Subject: A new block plane with an adjustable mouth

Hello,

We supply joiners and furniture makers, and we want a one-hand block plane with an adjustable mouth. It is for trimming end grain, easing edges and cutting chamfers, in one hand with a finger at the front. We expect to sell 20,000 a year.

It has to go into a tool-roll pocket 185 mm long, 60 mm wide and 70 mm deep, and weigh less than 0.8 kg. The blade must be 41.3 mm (1 5/8 in) wide, to suit the honing guides our customers own, and take a keen edge on ordinary bench stones. At least 15 mm of it should be usable before it is replaced. It must come out for sharpening without tools.

Users push with up to 150 N, and the blade must not slip. Shavings run up to 0.2 mm thick, and the edge must draw fully inside the sole for carrying. We want depth changes as small as 0.05 mm, and 0.3 mm of levelling across the edge. The mouth should close to 0.5 mm and open to 3 mm. The sole must be flat to 0.05 mm over its whole length, at any mouth setting.

Locking the blade should take no more than 40 N from a thumb. A careless 50 N on any control must not break it. The planes live in damp, unheated workshops and get an occasional wipe of oil.

The works cost should stay under 18 euros. The maker is a hand-tool firm with its own foundry and a small press shop. Each plane is put together by one person at a bench, with no filing to fit, and there is no labour for masking parts before painting.

Regards,
Purchasing, hand tools

# The design

**Low enough for the pocket, stiff enough at the edge**

The blade decides the layout. It needs room for a clamp, a depth feed and 15 mm of sharpening, which brings it to 110.5 mm. Bedded bevel down at 45°, it would stand 78 mm high, and the pocket is 70 mm deep. I turn the bevel up and bed the iron at 21°, so that its tail rises only 40 mm. With a 25° bevel the wood meets a face at 46°.

A 12° bed would cut end grain more easily, but 5 mm behind the edge the ramp would be 1.1 mm thick instead of 1.9 mm. I stay at 21°.

The width follows from the iron: 41.3 mm, plus 1.35 mm of room on each side for levelling, plus two 3.5 mm rails, makes 51 mm. The sole is 156 mm long.

The cost aim settles the body. Milled from steel bar, it would start as a block of about 1.9 kg, most of it turned to chips. Sand-cast grey iron comes near to shape and grinds well. I keep the floor at 4 mm to save mass, since each extra millimetre behind the ramp adds about 20 g. A central rib carries the load between a full-width ramp behind the mouth and a pedestal further back. Ramp and pedestal top lie in one plane and are milled in one set-up, so the iron rests on both.

**Holding the iron against 150 N**

Of a 150 N push, 140 N runs along the iron. I want to hold that by friction. A lever cap hooks under a fixed screw 39.5 mm from the edge and rocks about it. A cam 29.5 mm behind the screw lifts the cap's rear, so the nose, 30 mm in front, presses the iron on the ramp, while the cam's foot presses it over the pedestal. With 300 N at the foot, the nose gives 295 N. At a friction of 0.15 the bed holds 90 N, and the screw head holds the cap with another 90 N: 180 N against 140 N.

A thumbscrew in the cap would be simpler, but at 1 mm pitch it needs nearly a full turn, with a fresh grip, for 0.93 mm of lift. The cam does that in one swing of the thumb, and the cap screw sets where in the swing it comes tight. Two domes on its hub, 6.5 mm from the axis, ride helical tracks that rise 4.2 mm a turn, or 5.9°. That slope holds itself at any friction above about 0.06. The handle swings 40° each way, for 0.93 mm of lift.

The hub bears near the rim of the foot's 10 mm collar, at about 4.7 mm. The thumb pad is 19.7 mm out, so locking takes 300 × (6.5 × tan 14.4° + 0.15 × 4.7) / 19.7 = 36 N. Dry, at 0.2, it is 45 N. A longer handle would help, but at mid-swing the pad already reaches over the cap screw's rim. Nor is it needed: the cam stays where the thumb leaves it, and 40 N on a dry cam gives 300 × 40 / 45 = 267 N. Even at 0.15 on the iron, that holds 4 × 0.15 × 267 = 160 N against 140 N.

For removal, the screw passes through a keyhole: swing the cam open, slide the cap back, lift it off.

**Fine depth from a coarse thread**

An M6 × 1 screw acting straight along the iron would change the depth by 0.36 mm a turn, so 0.05 mm would be 50° of the wheel. I put the wheel on an upright post at the heel and add a rocker. Its jaw follows the wheel 21 mm behind the pin, and its tooth drives the iron 10 mm above the pin. One turn moves the iron 0.48 mm and the edge 0.17 mm, so 0.05 mm is about 105°. This costs one more stamping and a bought pin.

The tooth enters one of eight cross grooves under the iron, at 2.5 mm pitch. The wheel's 8.5 mm of travel gives the iron 4.05 mm, more than one pitch, so a shortened iron moves on to the next groove. If someone feeds without easing the cam, the tooth has to overcome 4 × 0.15 × 300 = 180 N. It is 1.2 mm thick in 2.5 mm sheet, and with that force 0.8 mm above its neck it sees 180 × 0.8 / 0.6 mm³ = 240 MPa. Case-hardened 16MnCr5 carries that, as even its core yields only at about 600 MPa.

For levelling, a sheet lever turns on a pivot behind the cap screw, and its disc pushes a wall of the iron's slot. It slews the iron 1.5° each way.

**Moving the mouth without spoiling the sole**

The front of the sole is a separate toe plate, sliding in a recess under the toe and held by the front knob. I could let the user push it by hand with the knob slack, and save two pieces, but small moves would be jerky. A lever with an eccentric slot round the knob's stem turns 39 mm of thumb travel into 3.8 mm of plate travel. Tightening the knob clamps lever, body and plate together.

The plate is ground in its own body and stays with it. Ground apart, the two would need fitting at the bench. The knob's thread in the plate is blind and leaves 1.9 mm of sole below it.

**Making 20,000**

- **Castings.** Body, toe plate and cap are sand cast in grey iron. They need draft, fillets and 1.5 mm of stock on machined faces. Body and cap are enamelled raw and machined afterwards, so nothing is masked.
- **Sheet pieces.** The mouth and lateral levers are C45 from progressive dies. Cam lever and rocker are 16MnCr5, blanked and case hardened, with the rocker's tooth milled in between. Each keeps one thickness throughout.
- **Iron.** O1 tool steel is blanked, grooved while soft, hardened and ground. It sharpens on ordinary stones.
- **Turned and headed pieces.** Knob and wheel are turned from free-cutting bar. Screws, cam rivet, mouth pin and disc are cold headed.
- **Bought.** The post is an M6 × 25 set screw. The rocker's pin is a 3 × 12 coiled spring pin, which grips without a tight bore that could crack the pedestal.

**Assembly**

The toe plate goes in from below, then the mouth lever with its riveted pin, then the knob. The post is run in with thread locker. Wheel and rocker go down it together, and the spring pin is pressed through. Lateral lever, pivot and cap screw follow, then the iron, then the cap with its cam already riveted in. Last, the cap screw is set so that the cam comes tight near mid-swing.

**Check against the brief**

- **Pocket 185 × 60 × 70 mm:** met. It is 167 mm long over the lateral lever's tail with the mouth open, 51 mm wide and just under 60 mm high.
- **Under 0.8 kg:** met, about 0.7 kg.
- **41.3 mm blade, ordinary stones:** met.
- **15 mm of sharpening:** met, 18 mm before the slot's end reaches the disc.
- **Blade out without tools:** met.
- **One-hand use:** to be tried by joiners. The cheeks have hollows for thumb and fingers, and the knob is dished for the finger at the front.
- **No slip at 150 N:** met by the sum at 0.15 friction. On oily faces, at 0.1, friction holds 4 × 0.1 × 300 = 120 N and the tooth takes the other 20 N. To be tested.
- **0.2 mm shavings, edge fully inside:** met, with little to spare. A new iron runs from 0.4 mm inside to 1 mm below. At the worst point between two grooves, with all play lost, about 0.28 mm of this range remains: 0.2 mm below the sole and 0.08 mm inside.
- **0.05 mm steps:** met when feeding forward. On reversing, the wheel has about 1.6 turns of slack, because jaw, tooth and pin need play to run freely. The user finishes with a forward feed.
- **0.3 mm of levelling:** met, 41.3 × tan 1.5° × sin 21° = 0.39 mm each way.
- **Mouth 0.5 to 3 mm:** met, 0.35 to 3.65 mm after play. With the edge 0.2 mm out, it still opens to 3.65 − 0.2 / tan 21° = 3.13 mm. Depth is set first, since a closed mouth blocks the iron.
- **Sole flat to 0.05 mm:** to be tested, at both ends of the plate's travel.
- **40 N to lock:** met. The full 300 N of clamp takes 36 N at a friction of 0.15, but 45 N dry, at 0.2. There 40 N gives 267 N, which still holds the iron against the 150 N push.
- **50 N on any control:** to be tested. On a freshly oiled cam, at a friction of 0.1, it gives about 550 N of clamp, and I estimate 150 MPa at the cap's keyhole, against some 250 MPa for the iron. Driving the cap screw down with the cam shut can still crack the cap. This stays open: the cap must be thickened round the keyhole until it bears what a screwdriver can apply. The mouth pin's hole also leaves only 1.4 mm of iron to the throat at its top. If that wall breaks out, the pin must move toward the toe.
- **Damp:** to be tested. Controls are nickel plated or blackened. The bare ground faces depend on the oil.
- **No filing, no masking:** met.
- **18 euros:** not costed. Castings near to shape, stamped levers and the bought post and pin serve it. All 17 pieces and the bench time have to be priced before release.

design.py (build123d, millimetres) builds the pieces and their assembly, and ends with product, the parts list, where each made piece names the folder of its shop programs. Its other words: bodies: what moves as one, the first standing still; joins: how the copies of a body hold; joints: a tree, each at 0 in the pose drawn; after: joints that move first; holds_by: the pair that keeps a setting, or hand, or load; lifts_off: kept on by its weight, or free to be pulled out; lifted: off the floor for this move; stops: copies that meet at the end of a range; couples: gears, screws, belts and cables; followers: pushed along until they touch; order: each copy with the way it comes from, and how far; show: about six seconds of the product at work; set: formed after fitting; comes_out: pulls right out; pushed: stays until it is moved on; carries: the load of its use; yearly: how many are made in a year; spec: the ratings, loads, sizes and flows of such a product; turn: leaves its place by turning.

FILE: design.py
"""Block plane with adjustable mouth. The origin is where the bed meets the sole; the toe points to +x."""
from math import asin, cos, degrees, hypot, radians, tan

from build123d import *


# Body. Outlines are lists of corners (x, y) or (x, y, radius).
HEEL, TOE, WIDTH, END_BULGE, POST_X = -109, 47, 51, 6, -103
FLOOR, DECK, INSIDE, DRAFT, ROOT_R, RIM_R = 4, 7, 43.4, 1.5, 2, 1.2
GRIP_X, GRIP_Z, GRIP_L, GRIP_H, GRIP_DEPTH = -25, 14.5, 32, 16, 1
CHEEK = [(HEEL - 2, 7.2), (-69, 10, 50), (GRIP_X, 35.5, 40), (16.5, 11.5, 50), (TOE + 2, 7.3)]
PAD_Z, PAD_W, PAD_END, WALL_Z, WALL_END = 14, 17, 34.5, 13, 10.5
RAMP_END, RAMP_CUT, RIB, SPINE_W = -23, 32, 3, 14
SPINE = [(POST_X, RIB), (-88, RIB, 3), (-84, SPINE_W / 2, 4), (-55, SPINE_W / 2, 4), (-51, RIB, 3), (-47, RIB, 3), (-43, SPINE_W / 2, 6), (-34, SPINE_W / 2, 6),
         (-30, RIB, 3), (RAMP_END + 2, RIB)]  # half its plan
PEDESTAL = [(-85, DECK, 2), (-84, 13, 4), (-73, 28), (-73, 32)]  # its rear slope
SLIT_AT, SLIT_D, SLIT_W = (-80, 29), 40, 2.8
MOUTH_W, MOUTH_BACK, THROAT, THROAT_R, RECESS_R = 44, -1.5, -1.5, 3, 1.5
STOCK = 1.5  # on cast faces that are machined

# The bed's frame: x runs up the slope from the edge, y toward the near cheek, z square to the bed.
BED_ANGLE = 21
BED = Location(Plane((0, 0, 0), Vector(-1, 0, 0).rotate(Axis.Y, BED_ANGLE), Vector(0, 0, 1).rotate(Axis.Y, BED_ANGLE)))

# Iron. 18 mm of it can be sharpened away before the end of its slot meets the lateral disc.
IRON_L, IRON_W, IRON_T, BEVEL = 110.5, 41.3, 2, 25
SLOT_FROM, SLOT_TO, SLOT_W = 33, 73.5, 11
GROOVES, GROOVE_PITCH, GROOVE_W, GROOVE_L, GROOVE_DEPTH = 8, 2.5, 1.5, 12, 1.2

# Mouth: the lever's eccentric slot sets it from 0.1 to 3.9 mm, less 0.25 of play at each end,
# and the knob clamps lever, body and toe plate together.
GAP, PLATE_T, PLATE_PLAY = 2, 3.5, 0.1
PLATE_BOSS_D, PLATE_BOSS_Z, POCKET_W, POCKET_Z, STEM_SLOT_W, STROKE = 10, 11.5, 11, 11.8, 6.6, 3.8
PLATE_TAP = 8  # blind, so that the sole is unbroken
KNOB_X, KNOB_D, KNOB_H, KNOB_RIM, KNOB_EDGE = 24, 22, 9.5, 4, 0.6
NECK_D, NECK_H, STEM_L, STEM_EDGE = 11, 3, 10.5, 0.7
DISH_D, DISH_DEPTH, KNURLS, KNURL_DEPTH = 19, 2, 72, 0.3
THREAD, PITCH = 6, 1
LEVER_T, PIN_X, EYE_R, ARM_W, TAB_L = 1.5, 10.5, 4, 5.5, 31.5
LOOP_WEB, ARC_SLOT_W, MOUTH_SWING = 3.2, 6.4, 39
MOUTH_BENDS = [(24, 30, 3, 0.43)]  # start, angle, inner radius, k
PIN_D, PIN_L, TENON_D = 4, 7.5, 2.4  # the lever is riveted down on the shoulder between them
PIN_HEAD_D, PIN_HEAD_H = 1.5 * TENON_D, 0.5 * TENON_D

# Depth feed: a turn of the wheel moves the iron 0.48 mm and its edge 0.17 mm down, from 0.4 inside the sole to 1 below it.
# The iron's stroke of 4 mm is well over the pitch of its grooves, so a shortened iron can always be drawn in and fed out.
POST_TOP, POST_L, POST_BOSS_D, POST_BOSS_Z, POST_TAP = 30, 25, 10, 11, 7.5
SOCKET_AF, SOCKET_DEPTH = 3, 3.5
WHEEL_D, WHEEL_T, WHEEL_Z, WHEEL_EDGE = 21.5, 5, 16, 1.8
WHEEL_HUB_D, WHEEL_HUB_H, WHEEL_UP = 9, 2.5, 6
ROCKER_S, ROCKER_ARM, ROCKER_T, HUB_R, AXLE_D, AXLE_BORE, AXLE_L, AXLE_PLAY = 76, 10, 2.5, 4.3, 3, 1.9, 12, 0.1
# The tooth is milled and the jaw runs as blanked: each keeps about 0.15 of play at both ends of the feed, the tooth also with the iron slewed.
TOOTH_W, TOOTH_H, TOOTH_NECK, TOOTH_R, TOOTH_ROOT, JAW_AT, JAW_R, JAW_PLAY = 1.2, 1, 0.35, 0.55, 1.5, 7.5, 1.5, 0.35
ROCKER_TOE, ROCKER_POSE = (10.35, 5.8), 5  # its stop, and how far it leans back from mid-stroke
GROOVE_S = ROCKER_S + ROCKER_ARM * tan(radians(ROCKER_POSE))
ROCKER_AT = (BED * Pos(ROCKER_S, 0, -ROCKER_ARM)).position

# Lateral lever: its disc slews the iron 1.5 degrees each way, until the lever's back meets the pedestal.
LATERAL_T, LATERAL_Z, LATERAL_W, TAIL_Y, TAIL_END = 2, -4.2, 6, 3.5, 131.3
LATERAL_BENDS = [(104.5, -100, 12, 0.5)]
BOW_Y, BOW_FROM, BOW_TO = 15.5, 71, 93
LATERAL_EYE, HEEL_Y, LATERAL_SWING = 5.6, 9.5, 8.2
DISC_S, DISC_D, DISC_H, DISC_TENON, DISC_HEAD_D, DISC_HEAD_H = 50, 10.6, 3.9, 4, 6, 1
PIVOT_S, PIVOT_D, PIVOT_THREAD, PIVOT_L, PIVOT_HEAD_D, PIVOT_HEAD_H = 60.5, 6, 4, 7, 8.5, 1.6
PIVOT_PITCH, PIVOT_NECK, PIVOT_TAP, PIVOT_PLAY = 0.7, 1.1, 8.5, 0.2
SEAT_FROM, SEAT_TO, RELIEF_W, RELIEF_Z = 44.3, 67.1, 10.5, -5.7

# Lever cap: two domes on the cam ride helical tracks that are milled under the bridge, and lift it 0.93 mm from stop to stop.
# The tracks rise 5.9 degrees, so the cam stays wherever it comes tight. The cap rocks about the screw's head: 36 N on the
# thumb pad presses the iron with 300 N over the rear seat and nearly as much at the nose, with 80 MPa at the keyhole.
# The screw is set so that the cam comes tight near the centre; opened, the cap then slides off with 0.1 mm under the head.
CAP_W, CAP_UNDER, CAP_TOP, NOSE, NOSE_L = 41.4, 3.5, 7.5, 8, 3
HOOD_S, HOOD_END, HOOD_TOP, HOOD_R, FLANK = 74, 103.5, 32.5, 19.5, 5.5
HOOD_WALL = 3.6
CAP_RIM = [(NOSE - 1, 5), (14, 7.5, 8), (55, 10, 70), (76.5, 19, 22), (85.5, 36)]
SCOOP_W, SCOOP_R, SCOOP_DRAFT = 31.6, 2, 2
SCREW_S, HEAD_D, HEAD_RIM, HEAD_H, DRIVER_W = 39.5, 10.5, 1, 2.7, 1.2
SCREW_L, SCREW_PLAIN, SCREW_TAP = 16, 3.5, 10.5
KEY_S, KEY_D, KEY_W = 31, 11.5, 7
LAND_D, LAND_Z, LEAD_IN = 13, 8, 0.4  # the milled seat under the screw's head
BELLY_FROM, BELLY_TO, BELLY_W, BELLY_Z = 23, 51, 38, 2.65
GATE_S, GATE_L, GATE_H = 40, 16, 5
CAM_S, BRIDGE_W, BRIDGE_R, BRIDGE_TOP, WINDOW_R = 69, 8, 9.3, 11.5, 15.5
CHEQUER_FROM, CHEQUER_PITCH, CHEQUER_H = 16.2, 1.8, 0.25
CAM_POSE, CAM_STOP, CAM_NECK = 36, 40, 6
THUMB_AT, THUMB_D, SPOON_D, SPOON_DEPTH = 23.6, 10.5, 8, 0.7
CAM_BENDS = [(9, 80, 1.5 * LEVER_T, 0.43), (15.2, -70, 1.5 * LEVER_T, 0.43)]
CAM_HUB_L, CAM_HUB_W, DOME_AT, DOME_R, DOME_H = 20, 15, 6.5, 2.8, 1.3
CAM_LEAD, TRACK_R, TRACK_RUN, HUB_ROOM_D, HUB_ROOM_Z = 4.2, 3, (-56, 45), 21, 6.6
RIVET_HEAD_D, RIVET_HEAD_H = 5.6, 1
RIVET_D, RIVET_PLAY, RIVET_FLOAT = 4, 0.2, 0.4
FOOT_D, FOOT_RIM, FOOT_H, COLLAR_D = 15, 1.3, 2, 10
CAM_Z = IRON_T + FOOT_H
CAM = BED * Pos(CAM_S, 0, CAM_Z) * Rot(0, 0, 180 - CAM_POSE)

UP = (Align.CENTER, Align.CENTER, Align.MIN)
DOWN = (Align.CENTER, Align.CENTER, Align.MAX)


def tand(angle):
    return tan(radians(angle))


def arc_radius(chord, rise):
    return (chord * chord / 4 + rise * rise) / (2 * rise)


def on_bed(x, y, z):
    return (BED * Pos(x, y, z)).position


def outline(corners):
    """A face from corners, rounded where they name a radius."""
    with BuildSketch() as face:
        Polygon(*[c[:2] for c in corners], align=None)
        for x, y, r in (c for c in corners if len(c) == 3):
            fillet(face.vertices().sort_by_distance((x, y, 0))[0], r)
    flat = face.face()
    return flat if flat.normal_at().Z > 0 else -flat


def mirrored(half):
    return half + [(-c[0], *c[1:]) for c in reversed(half)]


def turned(corners):
    """A round solid about z from its half section."""
    with BuildPart() as solid:
        with BuildSketch(Plane.XZ):
            add(outline(corners))
        revolve(axis=Axis.Z)
    return solid.part


def tapped(d, pitch, depth, point=20):
    """The room of a blind thread, and of the drill that runs on under it. A flat drill (point 0) spares the sole."""
    r, end = (d - pitch) / 2, -depth - 1.6 * pitch
    return turned([(0, 0), (d / 2, 0), (d / 2, -depth), (r, -depth), (r, end), (0, end - r * tand(point))])


def knurl(d, z0, z1):
    """The grooves of a straight knurl."""
    with BuildPart() as grooves:
        with BuildSketch(Plane.XY.offset(z0)):
            with PolarLocations(d / 2, KNURLS):
                RegularPolygon(KNURL_DEPTH, 4)
        extrude(amount=z1 - z0)
    return grooves.part


def allowance(bend, t):
    _, angle, r, k = bend
    return radians(abs(angle)) * (r + k * t)


def bent(bend, t):
    """How a bend moves all that lies beyond it."""
    start, angle, r, _ = bend
    centre = Vector(start, 0, t + r if angle > 0 else -r)
    return Pos(centre) * Rot(0, -angle, 0) * Pos(-centre) * Pos(-allowance(bend, t), 0, 0)


def folded(blank, t, bends):
    """A sheet piece from its blank, leg by leg. Each bend crosses a parallel strip, square to x."""
    place, x = Location(), -50
    with BuildPart() as sheet:
        for bend in [*bends, (200, 0, 0, 0)]:
            start, angle, r, _ = bend
            leg = Solid.extrude(blank, (0, 0, t)) & Solid.make_box(start - x, 100, t, Plane((x, -50, 0)))
            add(place * leg)
            if angle:
                axis = Axis((start, 0, t + r), (0, -1, 0)) if angle > 0 else Axis((start, 0, -r), (0, 1, 0))
                add(place * Solid.revolve(leg.faces().sort_by(Axis.X)[-1], abs(angle), axis))
                place, x = place * bent(bend, t), start + allowance(bend, t)
    return sheet.part


def sole_plan(stock=0):
    """The sole's outline, with its bulged ends."""
    radius = arc_radius(WIDTH, END_BULGE)
    with BuildSketch() as plan:
        with Locations((HEEL + radius, 0), (TOE - radius, 0)):
            Circle(radius)
        with Locations(((HEEL + TOE) / 2, 0)):
            Rectangle(TOE - HEEL - 2 * radius, 2 * radius)
        Rectangle(300, WIDTH + 2 * stock, mode=Mode.INTERSECT)
    return plan.sketch


def body_casting():
    """The body as cast, with stock on sole, cheeks, bed and pads."""
    with BuildPart() as spine:  # rib, cap screw boss and pedestal
        for rise in (0, 28):
            with BuildSketch(Plane.XY.offset(FLOOR - 1 + rise)):
                half = [(c[0], c[1] - rise * tand(DRAFT), *c[2:]) for c in SPINE]
                add(outline(half + [(c[0], -c[1], *c[2:]) for c in reversed(half)]))
        loft(ruled=True)
        split(bisect_by=Plane(BED).offset(STOCK), keep=Keep.BOTTOM)
        with BuildSketch(Plane.XZ):
            add(outline([(HEEL, DECK), *PEDESTAL, (HEEL, PEDESTAL[-1][1])]))
        extrude(amount=WIDTH, both=True, mode=Mode.SUBTRACT)
    with BuildPart() as toe:  # deck, throat wall and knob pad
        with BuildSketch(Plane.XZ):
            add(outline([(-1, 0), (-1, WALL_Z), (WALL_END - 0.5, WALL_Z, RIM_R), (WALL_END, DECK), (TOE + 2, DECK), (TOE + 2, 0)]))
        extrude(amount=INSIDE / 2 + 1, both=True)
        with BuildSketch(Plane.XY.offset(DECK)):
            RectangleRounded(PAD_END, PAD_W, 2, align=(Align.MIN, Align.CENTER))
        extrude(amount=PAD_Z + STOCK - DECK, taper=3 * DRAFT)
        fillet([e for e in toe.edges().filter_by_position(Axis.Z, DECK, DECK) if WALL_END - 1 < e.center().X < PAD_END + 1 and abs(e.center().Y) < INSIDE / 2], ROOT_R)
        split(bisect_by=Plane(BED * Pos(THROAT + STOCK, 0) * Rot(0, -90, 0)))
    with BuildPart() as casting:
        with BuildSketch(Plane.XZ):
            add(outline([(CHEEK[0][0], -STOCK), *CHEEK, (CHEEK[-1][0], -STOCK)]))
        extrude(amount=WIDTH, both=True)
        with BuildSketch(Plane.YZ):
            add(outline(mirrored([(INSIDE / 2, FLOOR, ROOT_R), (INSIDE / 2 + 40 * tand(DRAFT), FLOOR + 40)])))
        extrude(amount=200, both=True, mode=Mode.SUBTRACT)
        fillet([e for e in casting.edges() if abs(e.center().Y) < WIDTH / 2 and e.bounding_box().size.X > 1 and e.center().Z > FLOOR + ROOT_R], RIM_R)
        with BuildSketch(Plane.XZ):  # the cheeks drop to the floor at the heel
            add(outline([(HEEL, FLOOR), (HEEL + END_BULGE, FLOOR), (HEEL + END_BULGE + 1.5, DECK + 0.5, 5), (HEEL + 20, DECK + 2), (HEEL, DECK + 2)]))
        extrude(amount=WIDTH, both=True, mode=Mode.SUBTRACT)
        add(spine.part)
        with Locations((POST_X, 0, FLOOR - 1)):
            height = POST_BOSS_Z + STOCK - FLOOR + 1
            Cone(POST_BOSS_D / 2 + height * tand(DRAFT), POST_BOSS_D / 2, height, align=UP)
        fillet([e for e in casting.edges().filter_by_position(Axis.Z, FLOOR, FLOOR) if e.center().X > HEEL and abs(e.center().Y) < SPINE_W and e.center().X < RAMP_END + 1], ROOT_R)
        with BuildSketch(Plane.XZ):  # ramp
            top = -RAMP_END * tand(BED_ANGLE) + STOCK + 0.3
            add(outline([(RAMP_END - 4, 0), (RAMP_END - 4, FLOOR), (RAMP_END - 0.3, FLOOR, ROOT_R), (RAMP_END, top), (2, top + (RAMP_END - 2) * tand(BED_ANGLE)), (2, 0)]))
        extrude(amount=INSIDE / 2 + 1, both=True)
        add(toe.part)
        with BuildSketch(Plane.XY.offset(-STOCK)):
            add(sole_plan(STOCK + 0.6))
        extrude(amount=40, taper=1, mode=Mode.INTERSECT)
    return casting.part


def make_body():
    with BuildPart() as body:
        add(body_casting())
        Box(300, WIDTH, 50, align=UP, mode=Mode.INTERSECT)
        # finger hollows
        long_r, cross_r = arc_radius(GRIP_L, GRIP_DEPTH), arc_radius(GRIP_H, GRIP_DEPTH)
        for side in (1, -1):
            with Locations(Pos(GRIP_X, side * (WIDTH / 2 - GRIP_DEPTH + long_r), GRIP_Z)):
                Torus(long_r - cross_r, cross_r, mode=Mode.SUBTRACT)
        # mouth, and recess for the toe plate with room for its boss and the knob's stem
        with BuildSketch(), Locations((MOUTH_BACK, 0)):
            RectangleRounded(2 * TOE, MOUTH_W, RECESS_R, align=(Align.MIN, Align.CENTER))
        extrude(amount=PLATE_T, mode=Mode.SUBTRACT)
        for width, top in ((POCKET_W, POCKET_Z), (STEM_SLOT_W, 2 * PAD_Z)):
            with BuildSketch(), Locations((KNOB_X, 0)):
                SlotCenterToCenter(STROKE, width)
            extrude(amount=top, mode=Mode.SUBTRACT)
        # knob pad and post boss
        with Locations((0, 0, PAD_Z)):
            Box(TOE, PAD_W, 5, align=(Align.MIN, Align.CENTER, Align.MIN), mode=Mode.SUBTRACT)
        with Locations((PIN_X, 0, PAD_Z)):
            Cylinder(PIN_D / 2 + 0.05, PIN_L + 1, align=DOWN, mode=Mode.SUBTRACT)
        with Locations((POST_X, 0, POST_BOSS_Z)):
            Cylinder(POST_BOSS_D, 5, align=UP, mode=Mode.SUBTRACT)
            add(tapped(THREAD, PITCH, POST_TAP, point=0), mode=Mode.SUBTRACT)
        # throat, bed and seat of the lateral lever
        with BuildSketch(BED):
            with Locations((THROAT, 0)):
                RectangleRounded(RAMP_CUT, MOUTH_W, THROAT_R, align=(Align.MIN, Align.CENTER))
                Rectangle(90, SPINE_W + 6, align=(Align.MIN, Align.CENTER))
        extrude(amount=30, mode=Mode.SUBTRACT)
        for end, z in ((SEAT_TO, LATERAL_Z), (SEAT_FROM + RELIEF_W, RELIEF_Z)):
            with Locations(BED * Pos(SEAT_FROM, 0, z)):
                Box(end - SEAT_FROM, SPINE_W + 6, 10, align=(Align.MIN, Align.CENTER, Align.MIN), mode=Mode.SUBTRACT)
        add(BED * Pos(SCREW_S, 0) * tapped(THREAD, PITCH, SCREW_TAP), mode=Mode.SUBTRACT)
        add(BED * Pos(PIVOT_S, 0, LATERAL_Z) * tapped(PIVOT_THREAD, PIVOT_PITCH, PIVOT_TAP), mode=Mode.SUBTRACT)
        # slit and pin hole for the rocker
        with BuildSketch(Plane.XZ), Locations(SLIT_AT):
            Circle(SLIT_D / 2)
        extrude(amount=SLIT_W / 2, both=True, mode=Mode.SUBTRACT)
        with Locations(ROCKER_AT):
            Cylinder(AXLE_D / 2, 2 * SPINE_W, rotation=(90, 0, 0), mode=Mode.SUBTRACT)
    return body.part


def make_toe_plate():
    with BuildPart() as plate:
        with BuildSketch():
            add(sole_plan())
            with Locations((GAP, 0)):
                Rectangle(TOE, MOUTH_W - PLATE_PLAY, align=(Align.MIN, Align.CENTER), mode=Mode.INTERSECT)
        extrude(amount=PLATE_T)
        with Locations((KNOB_X, 0)):
            Cylinder(PLATE_BOSS_D / 2, PLATE_BOSS_Z, align=UP)
        add(Pos(KNOB_X, 0, PLATE_BOSS_Z) * tapped(THREAD, PITCH, PLATE_TAP, point=0), mode=Mode.SUBTRACT)
    return plate.part


def make_front_knob():
    r, under = KNOB_D / 2, KNOB_H - KNOB_RIM
    dish_r = arc_radius(DISH_D, DISH_DEPTH)
    with BuildPart() as knob:
        add(turned([(0, -STEM_L), (THREAD / 2 - STEM_EDGE, -STEM_L), (THREAD / 2, STEM_EDGE - STEM_L), (THREAD / 2, 0), (NECK_D / 2, 0), (NECK_D / 2, NECK_H),
                    (r, under), (r, KNOB_H - KNOB_EDGE), (r - KNOB_EDGE, KNOB_H), (0, KNOB_H)]))
        with Locations((0, 0, KNOB_H - DISH_DEPTH + dish_r)):
            Sphere(dish_r, mode=Mode.SUBTRACT)
        add(knurl(KNOB_D, under - 1, KNOB_H), mode=Mode.SUBTRACT)
    return knob.part


def mouth_lever_blank():
    """About its pin. The slot's distance from the pin changes by the plate's stroke."""
    reach = KNOB_X - PIN_X
    path = Edge.make_three_point_arc(*[Vector(reach - k * STROKE / 2, 0).rotate(Axis.Z, k * MOUTH_SWING) for k in (-1, 0, 1)])
    with BuildSketch() as blank:
        SlotArc(path, ARC_SLOT_W + 2 * LOOP_WEB)
        Circle(EYE_R)
        with Locations((TAB_L / 2, 0)):
            SlotOverall(TAB_L, ARM_W)
        fillet([v for v in blank.vertices() if reach + ARM_W / 2 < v.X < TAB_L - ARM_W and abs(v.Y) < ARM_W], 3)
        offset(amount=1.4)  # out and in again rounds the notches beside the eye
        offset(amount=-1.4)
        SlotArc(path, ARC_SLOT_W, mode=Mode.SUBTRACT)
        Circle(TENON_D / 2 + 0.05, mode=Mode.SUBTRACT)
    return blank.face()


def make_mouth_lever():
    return folded(mouth_lever_blank(), LEVER_T, MOUTH_BENDS)


def pin_section():
    """From the end that turns in the pad to where the head is set."""
    return [(0, -PIN_L), (PIN_D / 2, -PIN_L, 0.4), (PIN_D / 2, 0), (TENON_D / 2, 0), (TENON_D / 2, LEVER_T)]


def set_head(d, z, high):
    return [(d / 2, z), (d / 2, z + high, 0.8 * abs(high)), (0, z + high)]


def make_mouth_pin():
    return turned(pin_section() + set_head(PIN_HEAD_D, LEVER_T, PIN_HEAD_H))


def iron_blank():
    with BuildSketch() as blank:
        Rectangle(IRON_L - IRON_W / 2, IRON_W, align=(Align.MIN, Align.CENTER))
        with Locations((IRON_L - IRON_W / 2, 0)):
            Circle(IRON_W / 2)
        with Locations(((SLOT_FROM + SLOT_TO) / 2, 0)):
            SlotOverall(SLOT_TO - SLOT_FROM, SLOT_W, mode=Mode.SUBTRACT)
    return blank.face()


def make_iron():
    with BuildPart() as iron:
        extrude(iron_blank(), IRON_T, dir=(0, 0, 1))
        split(bisect_by=Plane.XY.rotated((0, -BEVEL, 0)), keep=Keep.BOTTOM)
        with BuildSketch(), Locations([(GROOVE_S + k * GROOVE_PITCH, 0) for k in range(GROOVES)]):
            SlotOverall(GROOVE_L, GROOVE_W, rotation=90)
        extrude(amount=GROOVE_DEPTH, mode=Mode.SUBTRACT)
    return iron.part


def make_depth_post():
    """A set screw, run in with thread locker until it stands at its height. Its tip stays 3 off the floor of the hole."""
    with BuildPart() as post:
        Cylinder(THREAD / 2, POST_L, align=DOWN)
        chamfer(post.edges().filter_by(GeomType.CIRCLE), 0.6)
        with BuildSketch():
            RegularPolygon(SOCKET_AF / 2, 6, major_radius=False)
        extrude(amount=-SOCKET_DEPTH, mode=Mode.SUBTRACT)
    return post.part


def make_depth_wheel():
    r, hub, bore = WHEEL_D / 2, WHEEL_HUB_D / 2, THREAD / 2
    with BuildPart() as wheel:
        add(turned([(bore, -WHEEL_HUB_H), (hub, -WHEEL_HUB_H), (hub, 0, 0.4), (r - 0.3, 0), (r, 0.3), (r, WHEEL_T, WHEEL_EDGE), (bore, WHEEL_T)]))
        add(knurl(WHEEL_D, 0, WHEEL_T), mode=Mode.SUBTRACT)
    return wheel.part

def rocker_blank():
    """A bell crank about its pin, at mid-stroke: the tooth points at the iron, the jaw spans the wheel's rim, and the toe ends the feed on the slit's floor."""
    x, y, _ = Vector(POST_X + JAW_AT - ROCKER_AT.X, WHEEL_Z + WHEEL_T / 2 - ROCKER_AT.Z).rotate(Axis.Z, -ROCKER_POSE)
    gap, back = (WHEEL_T + JAW_PLAY) / 2, x + WHEEL_D / 2 - JAW_AT + 1.7
    apex, tip, neck = JAW_R / cos(radians(30)) - JAW_R, ROCKER_ARM + TOOTH_H, ROCKER_ARM - TOOTH_NECK
    prong = [(back, gap + 2 * tand(30) - apex, 1), (x + 2, gap + 2 * tand(30) - apex, 1), (x, gap - apex, JAW_R), (x - 2, gap + 2 * tand(30) - apex, 1),
             (x - 2, gap + 3.5, 1.5), (back + 3.5, gap + 3.5, 3), (back + 7.5, 3.5, 3)]
    nose = [(-3.5, HUB_R, 2), (-TOOTH_W / 2, neck, TOOTH_ROOT), (-TOOTH_W / 2, tip, TOOTH_R), (TOOTH_W / 2, tip, TOOTH_R), (TOOTH_W / 2, neck, TOOTH_ROOT), (3, 6.3, 1.5), (*ROCKER_TOE, 1.3)]
    with BuildSketch() as blank:
        add(outline([(a, y + b, r) for a, b, r in prong] + [(*tuple(Vector(a, b).rotate(Axis.Z, -BED_ANGLE))[:2], r) for a, b, r in nose]
                    + [(2.5, -HUB_R - 0.5, 4)] + [(a, y - b, r) for a, b, r in reversed(prong)]))
        Circle((AXLE_D + AXLE_PLAY) / 2, mode=Mode.SUBTRACT)
    return blank.face()


def make_depth_rocker():
    with BuildPart() as rocker:
        extrude(rocker_blank(), ROCKER_T, dir=(0, 0, 1))
    return rocker.part


def make_rocker_pin():
    """An ISO 8750 coiled spring pin, as fitted. It is 3.15 to 3.35 across when free, so it grips both cheeks of the slit, which size it for the rocker."""
    with BuildPart() as pin:
        Cylinder(AXLE_D / 2, AXLE_L, align=UP)
        chamfer(pin.edges().filter_by(GeomType.CIRCLE), 0.3)
        Cylinder(AXLE_BORE / 2, AXLE_L, align=UP, mode=Mode.SUBTRACT)
    return pin.part


def lateral_lever_blank():
    """In the bed's frame. Its straight back rocks against the pedestal, and its arm bows round it."""
    half, eye, bend = LATERAL_W / 2, LATERAL_EYE, LATERAL_BENDS[0][0]
    front, back = DISC_S - DISC_D / 2, PIVOT_S + eye
    head = [(front, eye, 5.4), (front, -eye, 5.4), (PIVOT_S - 2, -eye, 3), (PIVOT_S + 1, -HEEL_Y, 2), (back, -HEEL_Y, 1.5)]
    inner = [(back, BOW_Y - half, 4), (BOW_TO - 3, BOW_Y - half, 8), (bend - 5, TAIL_Y - half, 5), (TAIL_END, TAIL_Y - half, 1)]
    outer = [(TAIL_END, TAIL_Y + half, 1), (bend - 1.5, TAIL_Y + half, 2), (BOW_TO + 1.5, BOW_Y + half, 14), (BOW_FROM, BOW_Y + half, 20),
             (PIVOT_S - 2.5, BOW_Y - 1, 7), (PIVOT_S - 4, eye, 2)]
    with BuildSketch() as blank:
        add(outline(head + inner + outer))
        with Locations((PIVOT_S, 0)):
            Circle((PIVOT_D + PIVOT_PLAY) / 2, mode=Mode.SUBTRACT)
        with Locations((DISC_S, 0)):
            Circle(DISC_TENON / 2 + 0.05, mode=Mode.SUBTRACT)
    return blank.face()


def make_lateral_lever():
    return folded(lateral_lever_blank(), LATERAL_T, LATERAL_BENDS)


def disc_section():
    return [(0, -DISC_H), (DISC_D / 2, -DISC_H, 0.4), (DISC_D / 2, 0, 0.4), (DISC_TENON / 2, 0), (DISC_TENON / 2, LATERAL_T)]


def make_lateral_disc():
    return turned(disc_section() + set_head(DISC_HEAD_D, LATERAL_T, DISC_HEAD_H))


def pivot_section(shank):
    top, neck = LATERAL_T + PIVOT_PLAY, PIVOT_THREAD - 0.65 * PIVOT_PITCH
    return [(0, -PIVOT_L), (shank / 2 - 0.4, -PIVOT_L), (shank / 2, 0.4 - PIVOT_L), (shank / 2, -PIVOT_NECK),
            (neck / 2, -PIVOT_NECK), (neck / 2, 0), (PIVOT_D / 2, 0), (PIVOT_D / 2, top),
            (PIVOT_HEAD_D / 2, top), (PIVOT_HEAD_D / 2, top + PIVOT_HEAD_H, 0.5), (0, top + PIVOT_HEAD_H)]


def make_lateral_pivot():
    with BuildPart() as screw:
        add(turned(pivot_section(PIVOT_THREAD)))
        with Locations((0, 0, LATERAL_T + PIVOT_PLAY + PIVOT_HEAD_H / 2)):
            Box(2 * PIVOT_HEAD_D, DRIVER_W, PIVOT_HEAD_H, align=UP, mode=Mode.SUBTRACT)
    return screw.part


def cap_screw_section(shank):
    return [(0, -SCREW_L), (shank / 2 - 0.5, -SCREW_L), (shank / 2, 0.5 - SCREW_L), (shank / 2, -SCREW_PLAIN - 0.6), (THREAD / 2, -SCREW_PLAIN), (THREAD / 2, 0),
            (HEAD_D / 2, 0), (HEAD_D / 2, HEAD_RIM), (HEAD_D / 4, HEAD_H, 8), (0, HEAD_H)]


def make_cap_screw():
    with BuildPart() as screw:
        add(turned(cap_screw_section(THREAD)))
        with Locations((0, 0, HEAD_RIM)):
            Box(2 * HEAD_D, DRIVER_W, HEAD_H, align=UP, mode=Mode.SUBTRACT)
    return screw.part


def hood(inset, start):
    """A round-topped tunnel from start to the oval dome that closes it."""
    half, top = CAP_W / 2 - inset, HOOD_TOP - inset
    with BuildPart() as form:
        side = outline([(0, CAP_UNDER), (half, CAP_UNDER), (half - (top - CAP_UNDER) * tand(FLANK), top, HOOD_R - inset), (0, top)])
        revolve(Plane.YZ * side, Axis((0, 0, 0), (0, 0, -1)), 180)
        scale(by=((HOOD_END - inset - HOOD_S) / half, 1, 1), about=(0, 0, 0))
        with BuildSketch(Plane.YZ):
            add(side)
            mirror(about=Plane.YZ)
        extrude(amount=start - HOOD_S)
    return Pos(HOOD_S, 0, 0) * form.part


def bridge():
    """The bar that carries the cam, with a round boss, sweeping up into the side walls."""
    span = CAP_W / 2 - HOOD_WALL + 1
    with BuildPart() as bar:
        with BuildSketch(Plane.XY.offset(CAP_UNDER)) as plan, Locations((CAM_S, 0)):
            Circle(BRIDGE_R)
            Rectangle(BRIDGE_W, 2 * span)
            fillet([v for v in plan.vertices() if 1 < abs(v.Y) < BRIDGE_R], 3)
        extrude(amount=BRIDGE_TOP + 2, taper=2)
        with BuildSketch(Plane.YZ):
            add(outline(mirrored([(span + 0.5, BRIDGE_TOP, 8), (span + 0.5, HOOD_TOP)])))
        extrude(amount=HOOD_END, mode=Mode.SUBTRACT)
        fillet([e for e in bar.edges().filter_by_position(Axis.Z, BRIDGE_TOP, BRIDGE_TOP) if abs(e.center().Y) < 5], 2)
    return bar.part


def window():
    """The opening for the cam's handle, whose neck stops against its ends."""
    with BuildSketch() as opening:
        Circle(WINDOW_R)
        with Locations([Rot(0, 0, side * (90 - CAM_STOP)) * Pos(CAM_NECK / 2, 0) for side in (1, -1)]):
            Rectangle(CAP_W, CAP_W, align=(Align.MIN, Align.CENTER), mode=Mode.SUBTRACT)
        fillet(opening.vertices().group_by(Axis.X)[0], 2)
    return Pos(CAM_S, 0) * opening.sketch


def cap_solid(stock=0):
    """The cap before the core hollows its hood. As cast, it has stock on nose, belly and land."""
    with BuildPart() as cap:
        add(hood(0, NOSE))
        with BuildSketch(Plane.YZ):  # scoop between the side walls
            add(outline(mirrored([(SCOOP_W / 2, CAP_TOP, SCOOP_R), (SCOOP_W / 2 + HOOD_TOP * tand(SCOOP_DRAFT), CAP_TOP + HOOD_TOP)])))
        extrude(amount=CAM_S, mode=Mode.SUBTRACT)
        with BuildSketch(Plane.XY.offset(CAP_UNDER)), Locations((BELLY_FROM, 0)):  # belly that carries the screw's pull to the side walls
            RectangleRounded(BELLY_TO - BELLY_FROM, BELLY_W, 6, align=(Align.MIN, Align.CENTER))
        extrude(amount=BELLY_Z - stock - CAP_UNDER, taper=45)
        with BuildSketch(Plane.XY.offset(CAP_TOP)), Locations((SCREW_S, 0)):  # land that keeps the screw's head above the chequer
            Circle(LAND_D / 2)
        extrude(amount=LAND_Z + stock - CAP_TOP, taper=10)
        with BuildSketch(Plane.XY.offset(CAP_UNDER), mode=Mode.PRIVATE) as openings:
            add(window())
            with Locations((KEY_S, 0)):  # keyhole
                Circle(KEY_D / 2)
            with Locations(((KEY_S + SCREW_S) / 2, 0)):
                SlotCenterToCenter(SCREW_S - KEY_S, KEY_W)
        for depth in (CAP_TOP, -CAP_UNDER):
            extrude(openings.sketch, depth, taper=-2, mode=Mode.SUBTRACT)
        add(bridge())
        with BuildSketch(Plane.XZ):
            add(outline([*CAP_RIM, (CAP_RIM[0][0], CAP_RIM[-1][1])]))
        extrude(amount=CAP_W, both=True, mode=Mode.SUBTRACT)
        with BuildSketch(Plane.XY.offset(CAP_UNDER)), Locations((NOSE, 0)):  # nose lip
            Rectangle(NOSE_L, CAP_W, align=(Align.MIN, Align.CENTER))
        extrude(amount=IRON_T - stock - CAP_UNDER, taper=5)
    return cap.part


def cap_room():
    """Inside of the hood."""
    return hood(HOOD_WALL, CAM_S) - bridge()


def track_z(angle):
    """The floor of a track, so many degrees from where its dome lies at mid-swing."""
    return CAM_Z + LEVER_T + DOME_H + (CAM_POSE + angle) * CAM_LEAD / 360


def track():
    """A round-bottomed helical groove about the rivet. It runs out at the locked end."""
    first, last = TRACK_RUN
    path = Rot(0, 0, 90 + first) * Helix(CAM_LEAD, track_z(last) - track_z(first), DOME_AT, (0, 0, track_z(first) - TRACK_R))
    with BuildPart() as groove:
        with BuildSketch(Plane(path @ 0, z_dir=path % 0)):
            Circle(TRACK_R)
        sweep(path=path, is_frenet=True)
        with Locations(path @ 1):
            Sphere(TRACK_R + 0.02)
    return groove.part


def chequer():
    """Small diamonds on the cap's slope, clear of the window and of the lane where the screw's head passes."""
    half, step = CHEQUER_PITCH / 2 - 0.1, CHEQUER_PITCH / 2
    across = int((SCOOP_W / 2 - SCOOP_R - half) / step)
    spots = [(CHEQUER_FROM + i * step, j * step) for i in range(int((CAM_S - BRIDGE_W - CHEQUER_FROM) / step)) for j in range(-across, across + 1) if (i + j) % 2 == 0]
    bare = [(KEY_S, KEY_D / 2), ((KEY_S + SCREW_S) / 2, LAND_D / 2), (SCREW_S, LAND_D / 2), (CAM_S, WINDOW_R)]
    base = Polygon((half, 0), (0, half), (-half, 0), (0, -half), align=None).face()
    diamond = loft([base, Vertex(0, 0, CHEQUER_H)])
    return [Pos(x, y, CAP_TOP) * diamond for x, y in spots if all(hypot(x - s, y) > r + step + 0.1 for s, r in bare)]


def make_lever_cap():
    solid, room, groove, diamonds = cap_solid(), cap_room(), track(), chequer()
    with BuildPart() as cap:
        add(solid)
        add(room, mode=Mode.SUBTRACT)
        with Locations((GATE_S, -CAP_W / 2, CAP_UNDER)):  # flat where the gate is cut off
            Box(GATE_L, 1, GATE_H, align=(Align.CENTER, Align.MIN, Align.MIN))
        with Locations((CAM_S, 0)):  # room for the cam's hub, rivet hole and tracks
            Cylinder(HUB_ROOM_D / 2, HUB_ROOM_Z, align=UP, mode=Mode.SUBTRACT)
            Cylinder((RIVET_D + RIVET_PLAY) / 2, BRIDGE_TOP + 1, align=UP, mode=Mode.SUBTRACT)
            with PolarLocations(0, 2):
                add(groove, mode=Mode.SUBTRACT)
        with Locations((KEY_S, 0, LAND_Z)):  # lead-in for the screw's head
            Cone(KEY_D / 2 - 1, KEY_D / 2 + LEAD_IN, LEAD_IN + 1, align=DOWN, mode=Mode.SUBTRACT)
        add(diamonds)
    return cap.part


def cam_lever_blank():
    with BuildSketch() as blank:
        SlotOverall(CAM_HUB_L, CAM_HUB_W, rotation=90)
        Rectangle(THUMB_AT, CAM_NECK, align=(Align.MIN, Align.CENTER))
        with Locations((THUMB_AT, 0)):
            Circle(THUMB_D / 2)
        fillet(blank.vertices().filter_by(lambda v: abs(abs(v.Y) - CAM_NECK / 2) < 0.01), 1)
        Circle((RIVET_D + RIVET_PLAY) / 2, mode=Mode.SUBTRACT)
    return blank.face()


def cam_pressed(blank):
    """Cranked up through the window, with a dished thumb pad and the two domes that ride the cap's tracks."""
    spoon_r, pad = arc_radius(SPOON_D, SPOON_DEPTH), bent(CAM_BENDS[0], LEVER_T) * bent(CAM_BENDS[1], LEVER_T)
    domes = [(Pos(0, side * DOME_AT, LEVER_T + DOME_H - DOME_R), DOME_R, Plane.XY) for side in (1, -1)]
    spoon = (pad * Pos(THUMB_AT, 0, LEVER_T - SPOON_DEPTH + spoon_r), spoon_r + LEVER_T, -Plane(pad * Pos(0, 0, LEVER_T)))
    with BuildPart() as lever:
        add(folded(blank, LEVER_T, CAM_BENDS))
        for centre, r, face in [*domes, spoon]:
            add((centre * Solid.make_sphere(r)).split(face.offset(LEVER_T)))
            add((centre * Solid.make_sphere(r - LEVER_T)).split(face), mode=Mode.SUBTRACT)
    return lever.part


def make_cam_lever():
    return cam_pressed(cam_lever_blank())


def rivet_section():
    """Its foot spans the iron's slot and passes on the cam's thrust. Its head is spun over against a shim, so that it slides in the bridge."""
    return [(0, 0), (FOOT_D / 2, 0, 0.4), (FOOT_D / 2, FOOT_RIM, 0.4), (COLLAR_D / 2, FOOT_H), (RIVET_D / 2, FOOT_H), (RIVET_D / 2, BRIDGE_TOP + RIVET_FLOAT - IRON_T)]


def make_cam_rivet():
    return turned(rivet_section() + set_head(RIVET_HEAD_D, BRIDGE_TOP + RIVET_FLOAT - IRON_T, RIVET_HEAD_H))


if __name__ == "__main__":
    assembly = Compound(children=[
        Location() * make_body(),  # Body-1
        Location() * make_toe_plate(),  # Toe plate-1
        Pos(KNOB_X, 0, PAD_Z + LEVER_T) * make_front_knob(),  # Front knob-1
        Pos(PIN_X, 0, PAD_Z) * make_mouth_lever(),  # Mouth lever-1
        Pos(PIN_X, 0, PAD_Z) * make_mouth_pin(),  # Mouth pin-1
        Pos(POST_X, 0, POST_TOP) * make_depth_post(),  # Depth post-1
        Pos(POST_X, 0, WHEEL_Z) * make_depth_wheel(),  # Depth wheel-1
        Pos(ROCKER_AT) * Pos(0, ROCKER_T / 2, 0) * Rot(90, 0, ROCKER_POSE) * make_depth_rocker(),  # Depth rocker-1
        Pos(ROCKER_AT) * Pos(0, AXLE_L / 2, 0) * Rot(90, 0, 0) * make_rocker_pin(),  # Rocker pin-1
        BED * Pos(0, 0, LATERAL_Z) * make_lateral_lever(),  # Lateral lever-1
        BED * Pos(DISC_S, 0, LATERAL_Z + LATERAL_T) * Rot(180, 0, 0) * make_lateral_disc(),  # Lateral disc-1
        BED * Pos(PIVOT_S, 0, LATERAL_Z) * make_lateral_pivot(),  # Lateral pivot-1
        BED * make_iron(),  # Iron-1
        BED * Pos(SCREW_S, 0, LAND_Z) * Rot(0, 0, 90) * make_cap_screw(),  # Cap screw-1
        BED * make_lever_cap(),  # Lever cap-1
        CAM * make_cam_lever(),  # Cam lever-1
        BED * Pos(CAM_S, 0, IRON_T) * make_cam_rivet(),  # Cam rivet-1
    ])


def thread(male, d, pitch, start, end):
    return {"male": male, "d": d, "pitch": pitch, "from": start, "to": end}


MAROON, NORMAL = "#5a1f2a paint", on_bed(0, 0, 1)
CAP_ENDS = [(THREAD - KEY_W) / 2, SCREW_S - KEY_S + (KEY_D - THREAD) / 2]
CAM_ENDS = [CAM_POSE - CAM_STOP, CAM_POSE + CAM_STOP]
ROCKER_SWING = degrees(asin(WHEEL_UP / (ROCKER_AT.X - POST_X - JAW_AT)))
FEED = [360 * (POST_BOSS_Z + WHEEL_HUB_H - WHEEL_Z) / PITCH, 360 * WHEEL_UP / PITCH]
product = {
    "name": "Block plane with adjustable mouth",
    "yearly": 20000,
    "pieces": {
        "Body": {"folder": "body", "material": "cast iron", "finish": MAROON,  # sole, cheeks and bed are cut after enamelling and stay bare
                 "threads": [thread(False, THREAD, PITCH, [POST_X, 0, POST_BOSS_Z], [POST_X, 0, POST_BOSS_Z - POST_TAP]),
                             thread(False, THREAD, PITCH, on_bed(SCREW_S, 0, 0), on_bed(SCREW_S, 0, -SCREW_TAP)),
                             thread(False, PIVOT_THREAD, PIVOT_PITCH, on_bed(PIVOT_S, 0, LATERAL_Z), on_bed(PIVOT_S, 0, LATERAL_Z - PIVOT_TAP))]},
        "Toe plate": {"folder": "toe_plate", "material": "cast iron",  # ground flush in its own body, and kept with it
                      "threads": [thread(False, THREAD, PITCH, [KNOB_X, 0, PLATE_BOSS_Z], [KNOB_X, 0, PLATE_BOSS_Z - PLATE_TAP])]},
        "Front knob": {"folder": "front_knob", "material": "free-cutting steel 11SMnPb30", "finish": "nickel",
                       "threads": [thread(True, THREAD, PITCH, [0, 0, -3], [0, 0, -STEM_L])]},
        "Mouth lever": {"folder": "mouth_lever", "material": "steel C45", "finish": "nickel"},
        "Mouth pin": {"folder": "mouth_pin", "material": "cold-heading steel C10C", "finish": "nickel", "set": True},
        "Depth post": {"bought": f"ISO4026 M{THREAD}x{POST_L}", "finish": "blackened steel"},
        "Depth wheel": {"folder": "depth_wheel", "material": "free-cutting steel 11SMnPb30", "finish": "nickel",
                       "threads": [thread(False, THREAD, PITCH, [0, 0, -WHEEL_HUB_H], [0, 0, WHEEL_T])]},
        "Depth rocker": {"folder": "depth_rocker", "material": "case-hardening steel 16MnCr5", "finish": "blackened steel"},
        "Rocker pin": {"bought": f"coiled spring pin ISO 8750 {AXLE_D}x{AXLE_L}", "material": "spring steel", "finish": "blackened steel"},
        "Lateral lever": {"folder": "lateral_lever", "material": "steel C45", "finish": "nickel"},
        "Lateral disc": {"folder": "lateral_disc", "material": "cold-heading steel C10C", "finish": "blackened steel", "set": True},
        "Lateral pivot": {"folder": "lateral_pivot", "material": "cold-heading steel C10C", "finish": "blackened steel",
                       "threads": [thread(True, PIVOT_THREAD, PIVOT_PITCH, [0, 0, -PIVOT_NECK], [0, 0, -PIVOT_L])]},
        "Iron": {"folder": "iron", "material": "tool steel O1"},
        "Cap screw": {"folder": "cap_screw", "material": "cold-heading steel C10C", "finish": "nickel",
                       "threads": [thread(True, THREAD, PITCH, [0, 0, -4], [0, 0, -SCREW_L])]},
        "Lever cap": {"folder": "lever_cap", "material": "cast iron", "finish": MAROON},
        "Cam lever": {"folder": "cam_lever", "material": "case-hardening steel 16MnCr5", "finish": "nickel"},
        "Cam rivet": {"folder": "cam_rivet", "material": "cold-heading steel C10C", "finish": "nickel", "set": True},
    },
    "bodies": {"frame": ["Body-1"], "plate": ["Toe plate-1"], "knob": ["Front knob-1"], "mouth lever": ["Mouth lever-1", "Mouth pin-1"],
               "wheel": ["Depth wheel-1"], "rocker": ["Depth rocker-1"], "iron": ["Iron-1"],
               "lateral lever": ["Lateral lever-1", "Lateral disc-1"], "cap screw": ["Cap screw-1"], "cap": ["Lever cap-1"],
               "cam": ["Cam lever-1", "Cam rivet-1"]},  # the rivet rises and falls with the cam, but its foot doesn't turn on the iron
    "joins": [["Mouth pin-1", "Mouth lever-1", "stake"], ["Lateral disc-1", "Lateral lever-1", "stake"], ["Rocker pin-1", "Body-1", "press"],
              ["Depth post-1", "Body-1", "glue"]],  # thread locker
    "joints": [
        {"name": "tension", "type": "screw", "on": "frame", "moves": "cap screw", "at": on_bed(SCREW_S, 0, 0), "axis": NORMAL, "pitch": PITCH,
         "range": [-120, 360 * (SCREW_L - LAND_Z + 0.5) / PITCH], "after": {"cam": CAM_ENDS[1]}, "comes_out": True},
        {"name": "cap", "type": "turn-slide", "on": "frame", "moves": "cap", "at": on_bed(NOSE + NOSE_L, 0, IRON_T), "axis": on_bed(1, 0, 0), "about": [0, 1, 0],
         "range": {"slide": CAP_ENDS, "turn": [-1, 0.1]}, "after": {"cam": CAM_ENDS[1]}, "holds_by": ["Cap screw-1", "Lever cap-1"],
         "lifts_off": True},  # only at the keyhole's wide end
        {"name": "cam", "type": "screw", "on": "cap", "moves": "cam", "at": on_bed(CAM_S, 0, CAM_Z), "axis": NORMAL, "pitch": CAM_LEAD, "range": CAM_ENDS,
         "holds_by": ["Cam lever-1", "Lever cap-1"]},
        {"name": "feed", "type": "screw", "on": "frame", "moves": "wheel", "at": [POST_X, 0, WHEEL_Z], "axis": [0, 0, 1], "pitch": PITCH,
         "range": FEED, "after": {"cam": CAM_POSE}, "lifted": True},  # held up to sight along the sole; the cam is eased first
        {"name": "rocker", "type": "hinge", "on": "frame", "moves": "rocker", "at": ROCKER_AT, "axis": [0, 1, 0], "range": [-7, 17]},
        {"name": "iron", "type": "turn-slide", "on": "frame", "moves": "iron", "at": on_bed(0, 0, 0), "axis": on_bed(-1, 0, 0), "about": NORMAL,
         "range": {"slide": [-1.2, 2.9], "turn": [-1.55, 1.55]}, "holds_by": ["Cam rivet-1", "Iron-1"]},
        {"name": "lateral", "type": "hinge", "on": "frame", "moves": "lateral lever", "at": on_bed(PIVOT_S, 0, LATERAL_Z), "axis": NORMAL,
         "range": [-LATERAL_SWING, LATERAL_SWING], "after": {"cam": CAM_POSE}},
        {"name": "plate", "type": "slide", "on": "frame", "moves": "plate", "at": [KNOB_X, 0, 0], "axis": [1, 0, 0], "range": [-STROKE / 2, STROKE / 2],
         "holds_by": ["Front knob-1", "Mouth lever-1"]},
        {"name": "knob", "type": "screw", "on": "plate", "moves": "knob", "at": [KNOB_X, 0, PAD_Z], "axis": [0, 0, 1], "pitch": PITCH,
         "range": [0, 360 * (STEM_L + PLATE_BOSS_Z - PAD_Z - LEVER_T + 0.5) / PITCH], "comes_out": True},
        {"name": "mouth", "type": "hinge", "on": "frame", "moves": "mouth lever", "at": [PIN_X, 0, PAD_Z], "axis": [0, 0, 1], "range": [-MOUTH_SWING, MOUTH_SWING],
         "after": {"knob": 180}, "holds_by": ["Front knob-1", "Mouth lever-1"]},
    ],

    "stops": [*[{"joint": "cam", "at": end, "between": ["Cam lever-1", "Lever cap-1"]} for end in CAM_ENDS],
              *[{"joint": "cap.slide", "at": end, "between": ["Lever cap-1", "Cap screw-1"]} for end in CAP_ENDS],
              {"joint": "feed", "at": FEED[0], "between": ["Depth wheel-1", "Body-1"]}, {"joint": "feed", "at": FEED[1], "between": ["Depth rocker-1", "Body-1"]},
              *[{"joint": "mouth", "at": way * MOUTH_SWING, "between": ["Mouth lever-1", "Front knob-1"]} for way in (1, -1)],
              *[{"joint": "lateral", "at": way * LATERAL_SWING, "between": ["Lateral lever-1", "Body-1"]} for way in (1, -1)]],
    "followers": [{"joint": "cap.turn", "between": ["Cam rivet-1", "Iron-1"], "toward": -1},
                  {"joint": "iron.turn", "between": ["Iron-1", "Lateral disc-1"], "pushed": True}],
    "couples": [{"follows": "rocker", "drive": "feed", "ratio": ROCKER_SWING / FEED[1], "between": ["Depth rocker-1", "Depth wheel-1"]},
                {"follows": "plate", "drive": "mouth", "ratio": STROKE / 2 / MOUTH_SWING, "between": ["Front knob-1", "Mouth lever-1"]},
                {"follows": "iron.slide", "drive": "rocker", "ratio": radians(ROCKER_ARM), "between": ["Iron-1", "Depth rocker-1"]}],  # the sine of its swing
    "order": [
        {"put": ["Body-1"]},
        {"put": ["Toe plate-1"], "from": [0, 0, -1], "travel": 15},  # the one that was ground in this body
        {"group": "mouth lever", "steps": [{"put": ["Mouth lever-1"]}, {"put": ["Mouth pin-1"], "from": [0, 0, -1], "travel": 10}]},
        {"put": ["@mouth lever"], "from": [0, 0, 1], "travel": 25},
        {"put": ["Front knob-1"], "from": [0, 0, 1], "travel": 30},
        {"put": ["Depth post-1"], "from": [0, 0, 1], "travel": 30},
        {"group": "feed", "steps": [{"put": ["Depth wheel-1"]}, {"put": ["Depth rocker-1"], "from": [1, 0, 0], "travel": 10}]},
        {"put": ["@feed"], "from": [0, 0, 1], "travel": 25},
        {"put": ["Rocker pin-1"], "from": [0, -1, 0], "travel": 35},
        {"group": "lateral lever", "steps": [{"put": ["Lateral lever-1"]}, {"put": ["Lateral disc-1"], "from": NORMAL, "travel": 10}]},
        {"put": ["@lateral lever"], "from": NORMAL, "travel": 30},
        {"put": ["Lateral pivot-1"], "from": NORMAL, "travel": 30},
        {"put": ["Cap screw-1"], "from": NORMAL, "travel": 35},
        {"put": ["Iron-1"], "from": NORMAL, "travel": 35},
        {"group": "cap", "steps": [
            {"put": ["Lever cap-1"]},
            {"put": ["Cam lever-1"], "turn": {"at": (CAM * Pos(18, 0, 2)).position, "axis": CAM.y_axis.direction, "angle": -50},
             "path": [CAM.y_axis.direction * 2.5, (CAM * Rot(0, -60, 0)).x_axis.direction * -25]},
            {"put": ["Cam rivet-1"], "from": -NORMAL, "travel": 15}]},
        {"put": ["@cap"], "path": [on_bed(SCREW_S - KEY_S, 0, 0), on_bed(0, 0, 35)]},
    ],
    "show": [{"move": {"cam": 70}, "seconds": 0.7}, {"move": {"feed": -800}, "seconds": 1}, {"move": {"feed": 400}, "seconds": 1.2},
             {"move": {"lateral": 5}, "seconds": 0.4}, {"move": {"lateral": 0}, "seconds": 0.4}, {"move": {"cam": 0}, "seconds": 0.6},
             {"move": {"knob": 180}, "seconds": 0.4}, {"move": {"mouth": 36}, "seconds": 0.6}, {"move": {"mouth": -20}, "seconds": 0.7}, {"move": {"knob": 0}, "seconds": 0.4}],
    "carries": [{"on": ["Lever cap-1"], "newtons": 150}, {"on": ["Front knob-1"], "newtons": 50}],
    "spec": {"size": [165, WIDTH, 60], "grams": 700,
             "work": [{"drive": "feed", "by": "finger", "out": "iron.slide", "travel": 4, "newtons": 180},
                      {"drive": "mouth", "by": "finger", "out": "plate", "travel": STROKE, "newtons": 5}],
             "loads": [{"on": "Iron-1", "newtons": 150, "way": [-1, 0, 0], "at": on_bed(1, 0, 0.3)},
                       {"joint": "cam", "newtons": 60}, {"joint": "lateral", "newtons": 50}, {"joint": "mouth", "newtons": 50}, {"joint": "feed", "newton_metres": 0.4}]},
}
